People who like logic puzzles, from children of about nine upwards, want a pyramid-shaped twisty puzzle to carry about and solve in the hand. It has four equal faces, each in one plain colour when solved. The player holds it in one hand and twists any face layer with the other. A few twists mix the colours, and the aim is to bring them back. Only whole face layers turn; small tips that spin by themselves make a puzzle too easy for these players.

It is used indoors, often gripped hard, twisted before the last layer is quite in line, pulled at the tips and dropped into bags. No piece may come loose in play, and nothing the hand can reach may be sharp. Every puzzle should feel alike without being adjusted on the bench. It fits nothing outside itself.

The maker is a plastics moulder with a small drilling and assembly shop. The slides in its moulds can move only square to the direction in which the mould opens.

| Need | Target or limit |
|---|---|
| Yearly volume | 50,000 |
| Length along one edge, over the tips | 90 to 110 mm |
| Mass | 100 g at most |
| Turning | any face layer, endlessly both ways |
| Rest positions | felt at every third of a turn; a layer stays where it is left |
| Torque to turn a layer, also in a firm grip | 0.10 N m at most |
| Layer out of line that must still let the next one turn | 5 degrees |
| Pull or sideways push on a tip or ridge, layers in line or half turned | 100 N, no piece lost or damaged |
| Twist forced while layers are out of line | 1.5 N m, no damage |

**Design reasoning**

**What the hand does to it**

Three cases size the puzzle. A 100 N pull on a tip tries to draw a piece straight out. The same force across a tip bends that piece about its root, and across a ridge it prises an edge loose. A forced twist of 1.5 N m drives misaligned pieces against one another. Against these stands the light touch: a layer must turn at 0.10 N m, so the pieces cannot simply be clamped hard.

**Where to cut the pyramid**

Four layers need four cuts, each parallel to a face. I put each cut 3.5 mm from the middle, on its face's side. With the faces 22 mm from the middle, it crosses a sharp edge at (22 - 3.5)/88 = 21 % of its length. Each face then shows seven fields, and the outside becomes four corners, six edges and four centres. There are no loose tips.

The cut could pass through the middle instead. The pieces must hook under one another by 3.6 mm, and that hook would then leave a centre's stem a radius of only 1.2 mm, with no room for an axle. With the cut 5 mm out, the corner's neck would measure 1.7 mm from axis to flat, against 3.3 mm now.

The puzzle is 100 mm along an edge. Scaled to 90 mm, the wall of a centre's stem round a standard M2.5 large washer would fall to about 0.6 mm. Scaled whole to 110 mm, the estimated 88 g becomes 88 x 1.1³ = 117 g, over the limit.

**Holding pieces that keep changing layers**

Only the centres stay on their axes, so only they can be screwed to a core. Edges and corners could run in undercut grooves in a solid ball, but four crossing rings of undercut cannot be opened by slides that move square to the mould. I give the pieces feet instead.

Inside a sphere of 20 mm radius each cut steps to 0.6 mm beyond the middle. An edge's foot reaches under two centres, and a corner's foot under three edges. The feet are 3.5 mm thick and overlap their neighbours by 3.6 mm, of which about 2 mm lies between the roundings. Each step is a ring round its axis, so a foot passes from under one piece to under the next without being uncovered.

A 100 N pull on a tip is shared by three centres whose axes rise only 19.5 degrees. Carried along the screws alone, that is 100/(3 x 1/3) = 100 N each.

**Spring tension without adjustment**

A centre clamped solid would jam whenever a layer is out of line, so each is sprung inward. A bare screw under a spring would need setting: 0.5 mm of error changes a 3.2 N/mm spring by 1.6 N. I drive each screw home on a washer and a 9 mm sleeve, so the sleeve's length sets the spring. It gives 3.2 x (6.1 - 3.6) = 8 N.

The stem stops 0.6 mm short of the core, so the spring always draws the pieces together. As drawn, a centre can lift 0.2 mm before a ledge meets the washer; the spring is then 0.4 mm clear of solid. The uprights where cuts cross are rounded to 2 or 2.5 mm, to lead a misaligned layer in.

**A stop that can be felt**

Friction alone would hold a layer but not mark its place. Magnets would mark it, but strong magnets are a hazard if a child's toy breaks. I use a 3 mm steel ball under each corner, pressed outward by a light spring into a dimple with 25 degree sides.

Three balls act on any layer, their centres 14.7 mm from its axis. Breaking out takes about 3 x 0.75 N x tan 25° x 14.7 mm = 15 N mm, and friction on the balls adds to it. With greased friction between the pieces, estimated at 0.045 to 0.06 N m, I expect a peak of 0.06 to 0.08 N m. Springs of 1.5 N would give a stronger click, but bring the peak up to the limit of 0.10 N m.

**A core that is also a track**

The core needs four arms for the screws and four barrels for the balls. With those alone, a corner pressed inward in mid-turn could sink past the barrel ends, which lie 0.5 mm below the soles, and strike the next barrel. Three rails and three webs therefore join the barrels at the same 16 mm radius, with bevelled rims, and the soles can ride on them.

The core is acetal, which slides well and takes a formed thread. Each screw enters 6.2 mm. The point takes 2.1 mm and the countersink 0.3 mm, which leaves 3.8 mm of full thread, or π x 2.6 x 3.8 = 31 mm² in shear. I estimate 330 N on one screw at worst, which is 11 MPa.

**Mouldings and colours**

All outer pieces are injection moulded in black ABS, which is tough and can be solvent-cemented. Each is a body and a cap. That lets the edges and corners be hollow with walls of about 1.6 mm, and puts the seam down in the grooves. The bodies do most of the sliding, so their ABS is lubricated with 15% of PTFE. Plain ABS would turn too hard in a firm grip, and when dry would bind beyond 4 degrees out of line. I reckon that the PTFE costs 15% of the strength.

The centre body draws along its screw in a two-plate mould. The edge body needs two slides to free the wings of its foot, and the corner body three. Caps have slim, drafted pegs to limit sink marks. Gates on the bodies sit on flats set back 0.3 mm, so that the scar cannot rub.

The core is moulded with one arm and its barrel along the draw. The bores of the three slanting barrels and all four pilots are drilled in one jig, because the slides cannot reach the slanting ones.

Moulding the colours in would need up to three colours on one corner. PVC film stickers, 28 to a puzzle, need only three dies. The centres' springs and the click springs are coiled from 0.6 and 0.25 mm spring steel wire.

**Bought parts**

These are four each of a 2.6 x 16 thread-forming screw, a 5 x 2.7 x 9 sleeve, an ISO 7093 M2.5 washer and a 3 mm steel ball.

**Building it round the core**

Caps are cemented on edges and corners first. A free ball would stand outside its barrel, so each corner of the bottom layer goes on straight along its barrel, over its click spring and ball. The bottom centre then covers their feet and is screwed home.

Next come the three bottom edges, the top corner on its ball, and the three upper edges. The other three centres follow with their screws, then the centre caps and stickers. Silicone grease goes on soles, tracks, sliding sides and sleeves, and into the barrels.

**Check against the brief**

- Volume: moulding suits 50,000 a year; the rate of the core's drilling jig is to be tested.
- Length: met as drawn, 100 mm; strengthening the pieces may add 10 mm at most.
- Mass: met by estimate as drawn, about 88 g, with the 3 g that the PTFE adds over plain ABS; the strengthened pieces are still to be weighed.
- Endless turning: met; everything that passes a cut runs on rings round the axis.
- Rest positions: a layer stays where it is left, by estimate, as friction of at least 45 N mm outweighs the balls. That the stop can be felt over this friction isn't shown, as the soft click springs break out at only about 15 N mm. It is to be tried by hand, and stronger springs need a lower friction first. The balls are meant to mark the place but are too weak to pull a layer into it.
- Torque: missed. With the friction of plain ABS it is within the limit when greased, but over it when dry, and an estimated 0.115 N m in a hard grip; click springs of 1.5 N would make that 0.13 N m. The lubricated ABS of the bodies must save the last 15 N mm, and is to be tested for torque and cementing.
- Out of line by 5 degrees: missed when dry, to be tested when greased. I estimate 6 degrees greased but only 4 dry in plain ABS, so the lubricated bodies must be shown to reach 5 without grease.
- 100 N on tip or ridge: missed. In line, a tip should keep its piece, but with a local peak above yield at the root of a centre's stem when the push is across the tip. Half turned, the roots of the corner's neck and the centre's stem would begin to yield at an estimated 60 to 70 N in plain ABS, and with 15% less strength do so at 51 to 60 N. An edge prised across its ridge would come out at an estimated 40 to 70 N in plain ABS, and so at 34 to 60 N here. Neck, stem and hooks must be redrawn together for the strength of the lubricated ABS, and pull-tested: the roots have to bear 100/51 = 2.0 times as much, and the edge's hold 100/34 = 2.9 times. This may cost size and mass.
- Forced twist of 1.5 N m: to be tested.
- Sharpness: met; ridges are rounded to 1.8 mm, rims to 0.9 mm, and the tips are cut off 6 mm short.
- Alike without adjustment: nothing is set on the bench, but an equal feel is still unproven. The tolerances of spring, sleeve, core and mouldings must be added up for their effect on the spring's force and on the 0.2 mm lift.
- Drops into bags: no sum covers them yet; the redrawn pieces and their cemented caps are to be drop-tested.

The lift that forgives a bad twist also makes the tips loose: I estimate 1.7 mm of give under 2 N and up to 5 mm under 5 N. Less lift would fall within the tolerance of the mouldings. The looseness therefore stays open: either the redrawn hooks must steady the corners better, or the mouldings must be held closer so that the lift can shrink, as far as a layer 5 degrees out of line still lets the next one turn.

The model that follows doesn't have the stronger neck, stem and hooks yet, and must not be released without them.

design.py (build123d, millimetres) builds the pieces and their assembly, and ends with product, the parts list, where each made piece names the folder of its shop programs. Its other words: bodies: what moves as one, the first standing still; joins: how the copies of a body hold; joints: a tree, each at 0 in the pose drawn; couples: gears, screws, belts and cables; followers: pushed along until they touch; springs: their two ends; order: each copy with the way it comes from, and how far; show: about six seconds of the product at work; yearly: how many are made in a year; spec: the ratings, loads, sizes and flows of such a product.

FILE: design.py
"""Pyramid twisty puzzle: four face layers turn on a four-armed core."""
from functools import cache
from itertools import combinations
from math import asin, cos, degrees, radians, sin, sqrt, tan

from build123d import *


# Outside. Every moulding has its origin in the middle of the puzzle and points along +z.
FACE = 22  # middle to face
TIP = 60  # middle to the blunted tip
CUT = 3.5  # middle to each cut
GAP = 0.2  # running gap between pieces
RIDGE_R = 1.8
UPRIGHT_R = {"centre": 2.5, "edge": 2.5, "corner": 2}  # where two cuts cross; it pushes a layer that is a little out of line into place
RIM_R = 0.9
FILM = 0.2  # sticker thickness
BORDER = 1.9  # sticker to cut
RIDGE_BORDER = 3.2  # sticker to the sharp line of the ridge
STICKER_R = {"triangle": 1.3, "trapezoid": 0.9, "rhombus": 0.9}

# Inside
WALL, INSIDE_R, DRAFT = 1.6, 0.6, 0.5
TRACK_R = 20  # top of the feet; the springs press the centres on it, and the edges clear it by the gap
STEP = -0.6  # middle to each cut inside the track
FOOT, FLANK, LOBE_R = 3.5, 0.4, 3.5  # a foot's thickness, the relief of its flanks and the lead-in at its corners
ROOT_R, LIP_R = 1, 1  # root of a corner's foot, and the lips of the tracks
STEM_R, TOE_R = 0.6, 0.4  # root of a centre's stem, and the top edges of the feet
GATE_FLAT = 0.3  # sets the gate's scar back from what slides past it
PEG_GRIP, PEG_PLAY = 5, 0.2  # cemented caps
EDGE_PEG_D, EDGE_PEG_X, EDGE_BOSS_D, EDGE_BOSS_TOP, EDGE_HOLE_END = 2, 13, 4.5, 28, 19
CORNER_PEG_D, CORNER_BOSS_D, CORNER_BOSS_TOP, CORNER_HOLE_END = 3, 5.5, 36, 20
CENTRE_PEG_D, CENTRE_PEG_L, CENTRE_PEG_CIRCLE = 1.8, 3, 13.5

# Axles. Each screw is driven home on a washer and a sleeve, so the sleeve's length sets the spring and the lift.
ARM_D, ARM_L = 5.3, 8
PILOT_D, CORING_D, DRILL_POINT = 2, 1.8, 118
SCREW_D, SCREW_L, POINT_D, POINT_L = 2.6, 16, 0.5, 2.1  # thread-forming
HEAD_D, HEAD_H, RECESS, RECESS_W = 4.9, 2.2, 2.6, 0.7  # pan head
SLEEVE_D, SLEEVE_BORE, SLEEVE_L = 5, 2.7, 9  # spacer for M2.5
WASHER_D, WASHER_BORE, WASHER_T = 8, 2.7, 0.8  # ISO 7093 M2.5
SPRING_D, WIRE, COILS, SPRING_FREE, SPRING_L = 6.5, 0.6, 2, 6.1, 3.6
BORE_D, POCKET_D, WELL_D = 5.2, 6.8, 8.3  # in a centre: round the sleeve, the spring and the washer
HEAD_ROOM = 0.4  # recess in a centre's cap, over the screw
TAKE_UP = 0.6  # stem to arm: the centre never seats on the core, so its spring draws the pieces together
LIFT = 0.2  # of a centre, until the ledge in its well meets the washer

# Click stops. Opposite each arm the core presses a ball into the sole of a corner.
BALL_D, BALL_PLAY = 3, 0.1
DIMPLE_D, DIMPLE_SLOPE = 3.6, 25
BARREL_D, BARREL_L, BARREL_GAP, WEB = 5.3, 7, 0.5, 2  # holds ball and spring, clears the soles, stands on a web
OPENING_D, BEVEL = 20, 0.6  # inside the rails, and their lead-in; with the webs they carry a corner that the hand presses inward
CLICK_D, CLICK_WIRE, CLICK_COILS, CLICK_FREE, CLICK_L = 2.8, 0.25, 7, 7.75, 5.5  # the ball's spring

SEAM = FACE - WALL
UNDERSIDE = TRACK_R + GAP
SOLE = TRACK_R - FOOT
STEM_END = ARM_L + TAKE_UP
WASHER_SEAT = ARM_L + SLEEVE_L
SPRING_SEAT = WASHER_SEAT - SPRING_L
HEAD_SEAT = WASHER_SEAT + WASHER_T
BARREL_END = SOLE - BARREL_GAP
DIMPLE_RIM = sqrt(SOLE**2 - DIMPLE_D**2 / 4)
DIMPLE_END = DIMPLE_RIM + DIMPLE_D / 2 * tan(radians(DIMPLE_SLOPE))
BALL_SEAT = DIMPLE_END - BALL_D / 2 / cos(radians(DIMPLE_SLOPE))
CLICK_SEAT = BALL_SEAT - sqrt(BALL_D**2 / 4 - (CLICK_D / 2 - CLICK_WIRE) ** 2) - CLICK_L

# The regular tetrahedron
LEAN = degrees(asin(1 / 3))  # of a face to the upright
RIDGE_LEAN = degrees(asin(1 / sqrt(3)))  # of a ridge to the upright
THIRDS = (90, 210, 330)
BLANK = 400
UP, BACK = Vector(0, 0, 1), Vector(0, 1, 0)
ON_BASE = (Align.CENTER, Align.CENTER, Align.MIN)


def normals(rise, bearings):
    return [Vector(cos(radians(rise)), 0, sin(radians(rise))).rotate(Axis.Z, a) for a in bearings]


# For each kind of piece: the axes of the layers that it turns with, and of the layers beside it.
OWN = {"centre": [UP], "edge": normals(RIDGE_LEAN, (90, 270)), "corner": normals(LEAN, THIRDS)}
BESIDE = {"centre": normals(-LEAN, THIRDS), "edge": normals(-RIDGE_LEAN, (0, 180)), "corner": []}
PEGS = {"centre": [n * -CENTRE_PEG_CIRCLE for n in normals(0, THIRDS)], "edge": [(-EDGE_PEG_X, 0), (EDGE_PEG_X, 0)], "corner": [(0, 0)]}
SLANTING = BESIDE["centre"]  # the core's arms, but for the upright one
DRILLED = [(PILOT_D, n, ARM_L, 0) for n in (UP, *SLANTING)] + [(BALL_D + BALL_PLAY, -n, BARREL_END, CLICK_SEAT) for n in SLANTING]  # size, way, mouth, end


def across(normal, distance):
    return Plane(normal * distance, z_dir=normal)


def inner_edges(blank):
    return [e for e in blank.edges() if max(map(abs, e.center())) < BLANK / 2 - 1]


def sharp_edges(part):
    def turn(edge):
        sides = [f.normal_at(edge @ 0.5) for f in part.faces() if edge in f.edges()]
        return sides[0].get_angle(sides[-1])

    return [e for e in part.edges() if turn(e) > 5]


def on_sphere(edges, radius):
    return [e for e in edges if all(abs((e @ t).length - radius) < 0.01 for t in (0, 0.5, 1))]


def pin(d, z0, z1):
    """A drafted peg, boss or hole on the z axis: d across at z0, wider toward z1."""
    way = UP if z1 > z0 else -UP
    return Solid.make_cone(d / 2, d / 2 + abs(z1 - z0) * tan(radians(DRAFT)), abs(z1 - z0), Plane((0, 0, z0), z_dir=way))


@cache
def sector(kind, cut, inset, radius):
    """The wedge that the cuts leave for a piece, its edges rounded."""
    with BuildPart() as wedge:
        Box(BLANK, BLANK, BLANK)
        for n in OWN[kind]:
            split(bisect_by=across(n, cut + inset), keep=Keep.TOP)
        for n in BESIDE[kind]:
            split(bisect_by=across(n, cut - inset), keep=Keep.BOTTOM)
        fillet(inner_edges(wedge), radius)
    return wedge.part


def sides(kind):
    """The sliding sides of a piece."""
    return sector(kind, CUT, GAP / 2, UPRIGHT_R[kind])


@cache
def outside(kind, inset=0):
    """The faces, ridges and tip of the pyramid over a piece."""
    with BuildPart() as pyramid:
        Box(BLANK, BLANK, BLANK)
        for n in OWN[kind]:
            split(bisect_by=across(n, FACE - inset), keep=Keep.BOTTOM)
        if ridges := inner_edges(pyramid):
            fillet(ridges, max(RIDGE_R - inset, INSIDE_R))
        split(bisect_by=across(UP, TIP - inset), keep=Keep.BOTTOM)
    return pyramid.part


def cap(kind, peg_d, peg_end):
    """The faces of a piece: a shell with rounded rims, and pegs under it."""
    with BuildPart() as hollow:
        add(outside(kind, WALL))
        with Locations(*PEGS[kind]):
            add(pin(peg_d, peg_end, TIP), mode=Mode.SUBTRACT)
    with BuildPart() as shell:
        add(sides(kind))
        add(outside(kind), mode=Mode.INTERSECT)
        fillet(sharp_edges(shell), RIM_R)
        add(hollow.part, mode=Mode.SUBTRACT)
    return shell.part


def socket(peg_d, boss_top, hole_end):
    """The hole in a boss, with room for cement round the peg."""
    narrowing = 2 * (boss_top - PEG_GRIP - hole_end) * tan(radians(DRAFT))
    return pin(peg_d + PEG_PLAY - narrowing, hole_end, boss_top)


def foot(kind):
    """Inside the track each cut steps over past the middle, so that the piece reaches under its neighbours."""
    with BuildPart() as lobes:
        add(sector(kind, STEP, FLANK, LOBE_R))
        Sphere(TRACK_R, rotation=(0, 0, 90), mode=Mode.INTERSECT)
        fillet(on_sphere(sharp_edges(lobes), TRACK_R), TOE_R)
    return lobes.part


def make_corner_body():
    """Three sliding sides, a neck, and a foot under the ends of three edges, with a dimple for the ball."""
    with BuildPart() as room:
        add(sector("corner", CUT, GAP / 2 + WALL, INSIDE_R))
        add(pin(CORNER_BOSS_D, CORNER_BOSS_TOP, 0), mode=Mode.SUBTRACT)
    with BuildPart() as body:
        add(sides("corner"))
        add(outside("corner", WALL), mode=Mode.INTERSECT)
        add(foot("corner"))
        fillet(on_sphere(body.edges(Select.NEW), TRACK_R), ROOT_R)
        Sphere(SOLE, mode=Mode.SUBTRACT)
        with Locations((0, 0, DIMPLE_END - DIMPLE_D * tan(radians(DIMPLE_SLOPE)))):
            Cone(DIMPLE_D, 0, DIMPLE_D * tan(radians(DIMPLE_SLOPE)), align=ON_BASE, mode=Mode.SUBTRACT)
        add(room.part, mode=Mode.SUBTRACT)
        add(socket(CORNER_PEG_D, CORNER_BOSS_TOP, CORNER_HOLE_END), mode=Mode.SUBTRACT)
        split(bisect_by=across(BACK, body.part.bounding_box().max.Y - GATE_FLAT), keep=Keep.BOTTOM)
    return body.part


def make_edge_body():
    """The wings of its foot lie under two centres, and its ends cover the feet of two corners."""
    with BuildPart() as neck:
        add(sides("edge"))
        add(sector("edge", STEP, FLANK, LOBE_R), mode=Mode.INTERSECT)
        Sphere(UNDERSIDE + WALL, mode=Mode.INTERSECT)
    with BuildPart() as floor:
        Sphere(UNDERSIDE + WALL)
        add(sector("edge", STEP, FLANK + WALL, INSIDE_R), mode=Mode.SUBTRACT)
        Sphere(SOLE + WALL)
    with BuildPart() as room:
        add(sector("edge", CUT, GAP / 2 + WALL, INSIDE_R))
        add(floor.part, mode=Mode.SUBTRACT)
        with Locations(*PEGS["edge"]):
            add(pin(EDGE_BOSS_D, EDGE_BOSS_TOP, 0), mode=Mode.SUBTRACT)
    with BuildPart() as body:
        add(sides("edge"))
        add(outside("edge", WALL), mode=Mode.INTERSECT)
        Sphere(UNDERSIDE, mode=Mode.SUBTRACT)
        fillet(on_sphere(sharp_edges(body), UNDERSIDE), LIP_R)
        add(neck.part)
        add(foot("edge"))
        Sphere(SOLE, mode=Mode.SUBTRACT)
        add(room.part, mode=Mode.SUBTRACT)
        with Locations(*PEGS["edge"]):
            add(socket(EDGE_PEG_D, EDGE_BOSS_TOP, EDGE_HOLE_END), mode=Mode.SUBTRACT)
        split(bisect_by=across(BACK, body.part.bounding_box().max.Y - GATE_FLAT), keep=Keep.BOTTOM)
    return body.part


def stem_radius(z):
    """A centre's stem touches the inner cuts, so the feet pass it by the relief of their flanks."""
    return z * tan(radians(LEAN)) + STEP / cos(radians(LEAN))


def make_centre_body():
    """Its hollow underside bears on the feet of three edges; its stem holds the spring and turns on the sleeve."""
    with BuildPart() as body:
        add(sides("centre"))
        add(outside("centre", WALL), mode=Mode.INTERSECT)
        Sphere(TRACK_R, mode=Mode.SUBTRACT)
        fillet(on_sphere(sharp_edges(body), TRACK_R), LIP_R)
        with BuildSketch(Plane.XZ):
            waist = SOLE * cos(radians(LEAN))
            Polygon((0, STEM_END), (BORE_D / 2 + WALL, STEM_END), *[(stem_radius(z), z) for z in (waist, TRACK_R)], (0, TRACK_R), align=None)
        revolve(axis=Axis.Z)
        fillet(on_sphere(body.edges(Select.NEW), TRACK_R), STEM_R)
        add(pin(WELL_D, WASHER_SEAT - LIFT, FACE), mode=Mode.SUBTRACT)
        add(pin(POCKET_D, SPRING_SEAT, FACE), mode=Mode.SUBTRACT)
        Hole(BORE_D / 2)
        with Locations((0, 0, SEAM)), Locations(*PEGS["centre"]):
            Hole((CENTRE_PEG_D + PEG_PLAY) / 2, CENTRE_PEG_L + GAP)
        split(bisect_by=across(BACK, body.part.bounding_box().max.Y - GATE_FLAT), keep=Keep.BOTTOM)
    return body.part


def make_centre_cap():
    """Cemented all over, so that cap and body carry the feet as one plate."""
    with BuildPart() as lid:
        add(cap("centre", CENTRE_PEG_D, SEAM - CENTRE_PEG_L))
        add(pin(WELL_D, SEAM + HEAD_ROOM, 0), mode=Mode.SUBTRACT)
    return lid.part


def make_edge_cap():
    return cap("edge", EDGE_PEG_D, EDGE_BOSS_TOP - PEG_GRIP)


def make_corner_cap():
    return cap("corner", CORNER_PEG_D, CORNER_BOSS_TOP - PEG_GRIP)


def fan(a, b):
    """A plate with a bevelled rim, from the barrel along a to the barrel along b."""
    with BuildPart() as plate:
        with BuildSketch(Plane((0, 0, 0), x_dir=a, z_dir=a.cross(b).cross(a))):
            rim = BARREL_END - BEVEL / 2
            Polygon((rim + BEVEL, 0), (rim, WEB / 2), (0, WEB / 2), (0, -WEB / 2), (rim, -WEB / 2), align=None)
        revolve(axis=Axis((0, 0, 0), a.cross(b)), revolution_arc=a.get_angle(b))
    return plate.part


def web(way):
    """From a slanting barrel down to the upright one."""
    with BuildPart() as fin:
        add(fan(way, -UP))
        draft(fin.faces().filter_by(Axis((0, 0, 0), way.cross(UP))), across(-UP, -way.Z * BARREL_END), DRAFT)
    return fin.part


def rail(a, b):
    """From one slanting barrel to the next, leaving the arms open to the mould."""
    with BuildPart() as arc:
        add(fan(a, b))
        add(pin(OPENING_D, -ARM_L, BARREL_END), mode=Mode.SUBTRACT)
    return arc.part


def moulded_core():
    """Four arms, and opposite each a barrel. Three rails and three webs join the barrels to an open ball under the feet.
    The pin in the upright barrel also cores out the hub."""
    root = BARREL_END - BARREL_L
    with BuildPart() as core:
        with Locations(*[across(n, 0) for n in (UP, *SLANTING)]):
            add(pin(ARM_D, ARM_L, 0))
        add(pin(BARREL_D, -BARREL_END, 0))
        for n in SLANTING:
            with BuildSketch(Plane((0, 0, 0), x_dir=-n, z_dir=n.cross(UP))):
                Polygon((root / 2, 0), (root, BARREL_D / 2), (BARREL_END, BARREL_D / 2), (BARREL_END, 0), align=None)
            revolve(axis=Axis((0, 0, 0), n))
        chamfer(on_sphere(core.edges(), sqrt(BARREL_END**2 + BARREL_D**2 / 4)), BEVEL)
        add([web(-n) for n in SLANTING])
        add([rail(-a, -b) for a, b in combinations(SLANTING, 2)])
        Sphere(BARREL_END, rotation=(0, 0, 30), mode=Mode.INTERSECT)
        add(pin(CORING_D, ARM_L / 2, -BARREL_END), mode=Mode.SUBTRACT)
        add(pin(BALL_D + BALL_PLAY, -CLICK_SEAT, -BARREL_END), mode=Mode.SUBTRACT)
    return core.part


def make_core():
    """The pilots and the slanting barrels are drilled, not formed by angled pins"""
    with BuildPart() as core:
        add(moulded_core())
        for d, way, mouth, end in DRILLED:
            with Locations(across(way, mouth)):
                Hole(d / 2, mouth - end)
            with Locations(across(-way, -end)):
                Cone(d / 2, 0, d / 2 / tan(radians(DRILL_POINT / 2)), align=ON_BASE, mode=Mode.SUBTRACT)
        with Locations(*[across(n, ARM_L) for n in (UP, *SLANTING)]):
            CounterSinkHole(PILOT_D / 2, SCREW_D / 2, ARM_L / 2, counter_sink_angle=90)
    return core.part


def ring(outer, bore, height):
    with BuildPart() as tube:
        with BuildSketch():
            Circle(outer / 2)
            Circle(bore / 2, mode=Mode.SUBTRACT)
        extrude(amount=height)
    return tube.part


def make_spring():
    return ring(SPRING_D, SPRING_D - 2 * WIRE, SPRING_L)


def make_click_spring():
    return ring(CLICK_D, CLICK_D - 2 * CLICK_WIRE, CLICK_L)


def make_washer():
    return ring(WASHER_D, WASHER_BORE, WASHER_T)


def make_ball():
    with BuildPart() as ball:
        Sphere(BALL_D / 2)
    return ball.part


def make_sleeve():
    return ring(SLEEVE_D, SLEEVE_BORE, SLEEVE_L)


def make_screw():
    with BuildPart() as screw:
        Cylinder(HEAD_D / 2, HEAD_H, align=ON_BASE)
        fillet(screw.edges().sort_by(Axis.Z)[-1], HEAD_H / 2)
        with BuildSketch(Plane.XZ):
            Polygon((0, 0), (0, -SCREW_L), (POINT_D / 2, -SCREW_L), (SCREW_D / 2, POINT_L - SCREW_L), (SCREW_D / 2, 0), align=None)
        revolve(axis=Axis.Z)
        with BuildSketch(Plane.XY.offset(HEAD_H)):
            Rectangle(RECESS, RECESS_W)
            Rectangle(RECESS_W, RECESS)
        extrude(amount=-RECESS / 2, mode=Mode.SUBTRACT)
    return screw.part


# Stickers are drawn round the middle of their face, between lines that run parallel to its three sides.
CUT_LINE = (CUT + FACE / 3) / cos(radians(LEAN))
NEAR, FAR, SIDE = CUT_LINE - BORDER, CUT_LINE + BORDER, FACE * sqrt(2) - RIDGE_BORDER
FIELDS = {
    "triangle": [(90, NEAR), (210, NEAR), (330, NEAR)],
    "trapezoid": [(90, SIDE), (210, NEAR), (90, FAR), (330, NEAR)],
    "rhombus": [(210, SIDE), (330, SIDE), (210, FAR), (330, FAR)],
}


def corners(field):
    """Where each line (bearing, distance) of a field meets the next."""
    lines = [(radians(a), d) for a, d in FIELDS[field]]
    return [((d * sin(b) - e * sin(a)) / sin(b - a), (e * cos(a) - d * cos(b)) / sin(b - a)) for (a, d), (b, e) in zip(lines, lines[1:] + lines[:1])]


def sticker(field):
    with BuildPart() as film:
        with BuildSketch() as outline:
            Polygon(*corners(field), align=None)
            fillet(outline.vertices(), STICKER_R[field])
        extrude(amount=FILM, dir=UP)
    return film.part


def make_triangle():
    return sticker("triangle")


def make_trapezoid():
    return sticker("trapezoid")


def make_rhombus():
    return sticker("rhombus")


MIDDLE = Vector(0, 0, FACE + FILM)
AXES = dict(zip(("blue", "yellow", "red", "green"), [*normals(LEAN, THIRDS), -UP]))
PAINTS = {"blue": "#1450c8", "yellow": "#fcf01a", "red": "#c81e28", "green": "#14a03c"}
CENTRES, EDGES, CORNERS = (list(combinations(AXES, k)) for k in (1, 2, 3))  # each piece is known by its colours


def outward(colours):
    return sum((AXES[c] for c in colours), Vector()).normalized()


def place(way, toward, out=0):
    """A frame at the distance out from the middle: z along way, y leaning to toward."""
    return Plane(MIDDLE + way * out, x_dir=toward.cross(way), z_dir=way).location


def other(colours):
    return next(AXES[c] for c in AXES if c not in colours)


def on_axles(out=0):
    return [place(outward(p), other(p), out) for p in CENTRES]


def on_pieces(pieces, out=0):
    return [place(outward(p), AXES[p[0]], out) for p in pieces]


def on_face(colour, pieces):
    """Where the stickers of one colour lie on these pieces."""
    toward = lambda p: outward(p) if len(p) == 2 else other(p)
    return [place(AXES[colour], toward(p), FACE) for p in pieces if colour in p]


if __name__ == "__main__":
    centre_body, edge_body, corner_body = make_centre_body(), make_edge_body(), make_corner_body()
    centre_cap, edge_cap, corner_cap = make_centre_cap(), make_edge_cap(), make_corner_cap()
    sleeve, washer, spring, screw = make_sleeve(), make_washer(), make_spring(), make_screw()
    ball, click_spring = make_ball(), make_click_spring()
    triangle, trapezoid, rhombus = make_triangle(), make_trapezoid(), make_rhombus()
    assembly = Compound(children=[
        on_axles()[0] * make_core(),  # Core-1
        *[at * centre_body for at in on_axles()],  # Centre body
        *[at * centre_cap for at in on_axles()],  # Centre cap
        *[at * edge_body for at in on_pieces(EDGES)],  # Edge body
        *[at * edge_cap for at in on_pieces(EDGES)],  # Edge cap
        *[at * corner_body for at in on_pieces(CORNERS)],  # Corner body
        *[at * corner_cap for at in on_pieces(CORNERS)],  # Corner cap
        *[at * sleeve for at in on_axles(ARM_L)],  # Sleeve
        *[at * washer for at in on_axles(WASHER_SEAT)],  # Washer
        *[at * spring for at in on_axles(SPRING_SEAT)],  # Spring
        *[at * screw for at in on_axles(HEAD_SEAT)],  # Axle screw
        *[at * click_spring for at in on_pieces(CORNERS, CLICK_SEAT)],  # Click spring
        *[at * ball for at in on_pieces(CORNERS, BALL_SEAT)],  # Ball
        *[at * triangle for at in on_face("blue", CENTRES)],  # Blue triangle sticker
        *[at * trapezoid for at in on_face("blue", EDGES)],  # Blue trapezoid sticker
        *[at * rhombus for at in on_face("blue", CORNERS)],  # Blue rhombus sticker
        *[at * triangle for at in on_face("yellow", CENTRES)],  # Yellow triangle sticker
        *[at * trapezoid for at in on_face("yellow", EDGES)],  # Yellow trapezoid sticker
        *[at * rhombus for at in on_face("yellow", CORNERS)],  # Yellow rhombus sticker
        *[at * triangle for at in on_face("red", CENTRES)],  # Red triangle sticker
        *[at * trapezoid for at in on_face("red", EDGES)],  # Red trapezoid sticker
        *[at * rhombus for at in on_face("red", CORNERS)],  # Red rhombus sticker
        *[at * triangle for at in on_face("green", CENTRES)],  # Green triangle sticker
        *[at * trapezoid for at in on_face("green", EDGES)],  # Green trapezoid sticker
        *[at * rhombus for at in on_face("green", CORNERS)],  # Green rhombus sticker
    ])

KINDS = {"Centre": (CENTRES, "triangle"), "Edge": (EDGES, "trapezoid"), "Corner": (CORNERS, "rhombus")}
bodies, joins, stickers = {"core": ["Core-1"]}, [], []
for kind, (pieces, field) in KINDS.items():
    for k, colours in enumerate(pieces, 1):
        body_copy, cap_copy = f"{kind} body-{k}", f"{kind} cap-{k}"
        films = {c: f"{c.title()} {field} sticker-{[p for p in pieces if c in p].index(colours) + 1}" for c in colours}
        bodies[" ".join(colours)] = [body_copy, cap_copy, *films.values()]
        # Glue is solvent cement under a cap, and the film's own adhesive under a sticker
        joins += [[cap_copy, body_copy, "glue"], *[[film, cap_copy, "glue"] for film in films.values()]]
        stickers += [{"put": [film], "from": AXES[c], "travel": 10} for c, film in films.items()]


def click_pair(colour):
    """What holds a layer: a ball in the dimple of each of its corners. One of the three pairs."""
    k = next(k for k, p in enumerate(CORNERS, 1) if colour in p)
    return [f"Ball-{k}", f"Corner body-{k}"]

# A centre turns all round on its sleeve. It also floats along it, 0.2 inward under its spring and outward by the lift
joints = [{"name": f"{c} layer", "type": "hinge", "on": "core", "moves": c, "at": MIDDLE, "axis": AXES[c], "lifted": True, "holds_by": click_pair(c)} for c in AXES]
springs = [{"copy": f"Spring-{k}", "from": [c, MIDDLE + n * SPRING_SEAT], "to": ["core", MIDDLE + n * WASHER_SEAT]} for k, (c, n) in enumerate(AXES.items(), 1)]

couples, followers = [], []

for *first, last in EDGES + CORNERS:
    name, neighbours = " ".join([*first, last]), [f"{c} {last}" for c in first] if first[1:] else [last]
    joints.append({"name": name, "type": "hinge", "on": " ".join(first), "moves": name, "at": MIDDLE, "axis": AXES[last], "lifted": True})
    if first[1:] and last == "green":
        followers.append({"joint": name, "pushed": True, "between": [bodies[p][1] for p in (name, *neighbours)]})
    else:
        couples.append({"follows": name, "drive": neighbours[-1] if first[1:] else f"{last} layer", "ratio": 1, "between": [bodies[p][0] for p in (name, neighbours[-1])]})

# Each ball rides on the soles of the feet that pass it, and drops into the dimple of whichever corner comes next.
for k, colours in enumerate(CORNERS, 1):
    name, n = f"click {k}", outward(colours)
    bodies[name] = [f"Ball-{k}"]
    joints.append({"name": name, "type": "slide", "on": "core", "moves": name, "at": MIDDLE + n * BALL_SEAT, "axis": n, "range": [-BALL_D / 3, 0]})
    followers.append({"joint": name, "toward": 1, "between": [f"Ball-{k}", *[bodies[" ".join(p)][0] for p in CORNERS[k - 1:] + CORNERS[:k - 1] + EDGES]]})
    springs.append({"copy": f"Click spring-{k}", "from": ["core", MIDDLE + n * CLICK_SEAT], "to": [name, MIDDLE + n * (CLICK_SEAT + CLICK_L)]})


def put(name, k, way):
    return {"put": [f"{name}-{k}"], "from": way, "travel": 40}


def axle(colour):
    """A centre goes on along its axis, and its screw is driven home."""
    return [put(name, CENTRES.index((colour,)) + 1, AXES[colour]) for name in ("Centre body", "Sleeve", "Spring", "Washer", "Axle screw")]


def capped(colours, way=None):
    """The cap of an edge or corner is cemented on aside; then the piece goes in."""
    body_copy, cap_copy, *_ = bodies[name := " ".join(colours)]
    return [{"group": name, "steps": [{"put": [body_copy]}, {"put": [cap_copy], "from": outward(colours), "travel": 40}]},
            {"put": [f"@{name}"], "from": way or outward(colours), "travel": 40}]


# Each corner goes on along its barrel and presses its ball straight in. Three are held on the core until the green centre
# covers their feet, and the puzzle is built up on that. Silicone grease goes on soles, tracks, sliding sides and sleeves,
# and into the barrels, where it keeps each ball on its spring until its corner covers it.
HOOK = 0.2  # added to the rise of the way that an edge comes from, so that its foot slides in over the lip of the green centre
top, *lower = [[put("Click spring", k, outward(p)), put("Ball", k, outward(p)), *capped(p)] for k, p in enumerate(CORNERS, 1)]
order = [{"put": ["Core-1"]}, *[step for corner in lower for step in corner], *axle("green")]
order += [step for p in EDGES if "green" in p for step in capped(p, AXES[p[0]] + UP * HOOK)]
order += [*top, *[step for p in EDGES if "green" not in p for step in capped(p)]]
order += [*axle("blue"), *axle("yellow"), *axle("red"), *[put("Centre cap", k, n) for k, n in enumerate(AXES.values(), 1)], *stickers]

product = {
    "name": "Pyramid twisty puzzle",
    "yearly": 50000,
    "pieces": {
        "Core": {"folder": "core", "material": "acetal (POM)", "finish": "white plastic"},
        **{f"{kind} {half}": {"folder": f"{kind.lower()}_{half}", "material": material, "finish": "black plastic"} for kind in KINDS for half, material in (("body", "lubricated ABS"), ("cap", "ABS"))},
        **{f"{c.title()} {field} sticker": {"folder": field, "material": "PVC", "finish": f"{PAINTS[c]} plastic"} for c in AXES for field in FIELDS},
        "Spring": {"folder": "spring", "material": "spring steel", "finish": "steel"},
        "Click spring": {"folder": "click_spring", "material": "spring steel", "finish": "steel"},
        "Ball": {"bought": f"BALL {BALL_D}"},
        "Sleeve": {"bought": "plain spacer sleeve for M2.5, 5 x 2.7 x 9", "material": "steel", "finish": "zinc steel"},
        "Washer": {"bought": "plain washer, large series, ISO 7093 M2.5", "material": "steel", "finish": "zinc steel"},
        "Axle screw": {"bought": f"TAPPING {SCREW_D}x{SCREW_L}", "finish": "zinc steel"},
    },
    "bodies": bodies,
    "joins": joins,
    "joints": joints,
    "couples": couples,
    "followers": followers,
    "springs": springs,
    "order": order,
    "show": [{"move": {f"{c} layer": angle}, "seconds": 0.8} for c in ("yellow", "red", "blue", "green") for angle in (120, 360)],
    "spec": {"size": [100, None, 85], "grams": 88,
             "loads": [{"on": "Corner cap-1", "newtons": 100, "way": UP},  # a hand's pull on a tip
                       {"on": "Corner cap-1", "newtons": 100, "way": BACK},  # and its push across it
                       {"joint": "yellow layer", "newton_metres": 1.5}]},  # a twist forced while the cuts are out of line
}
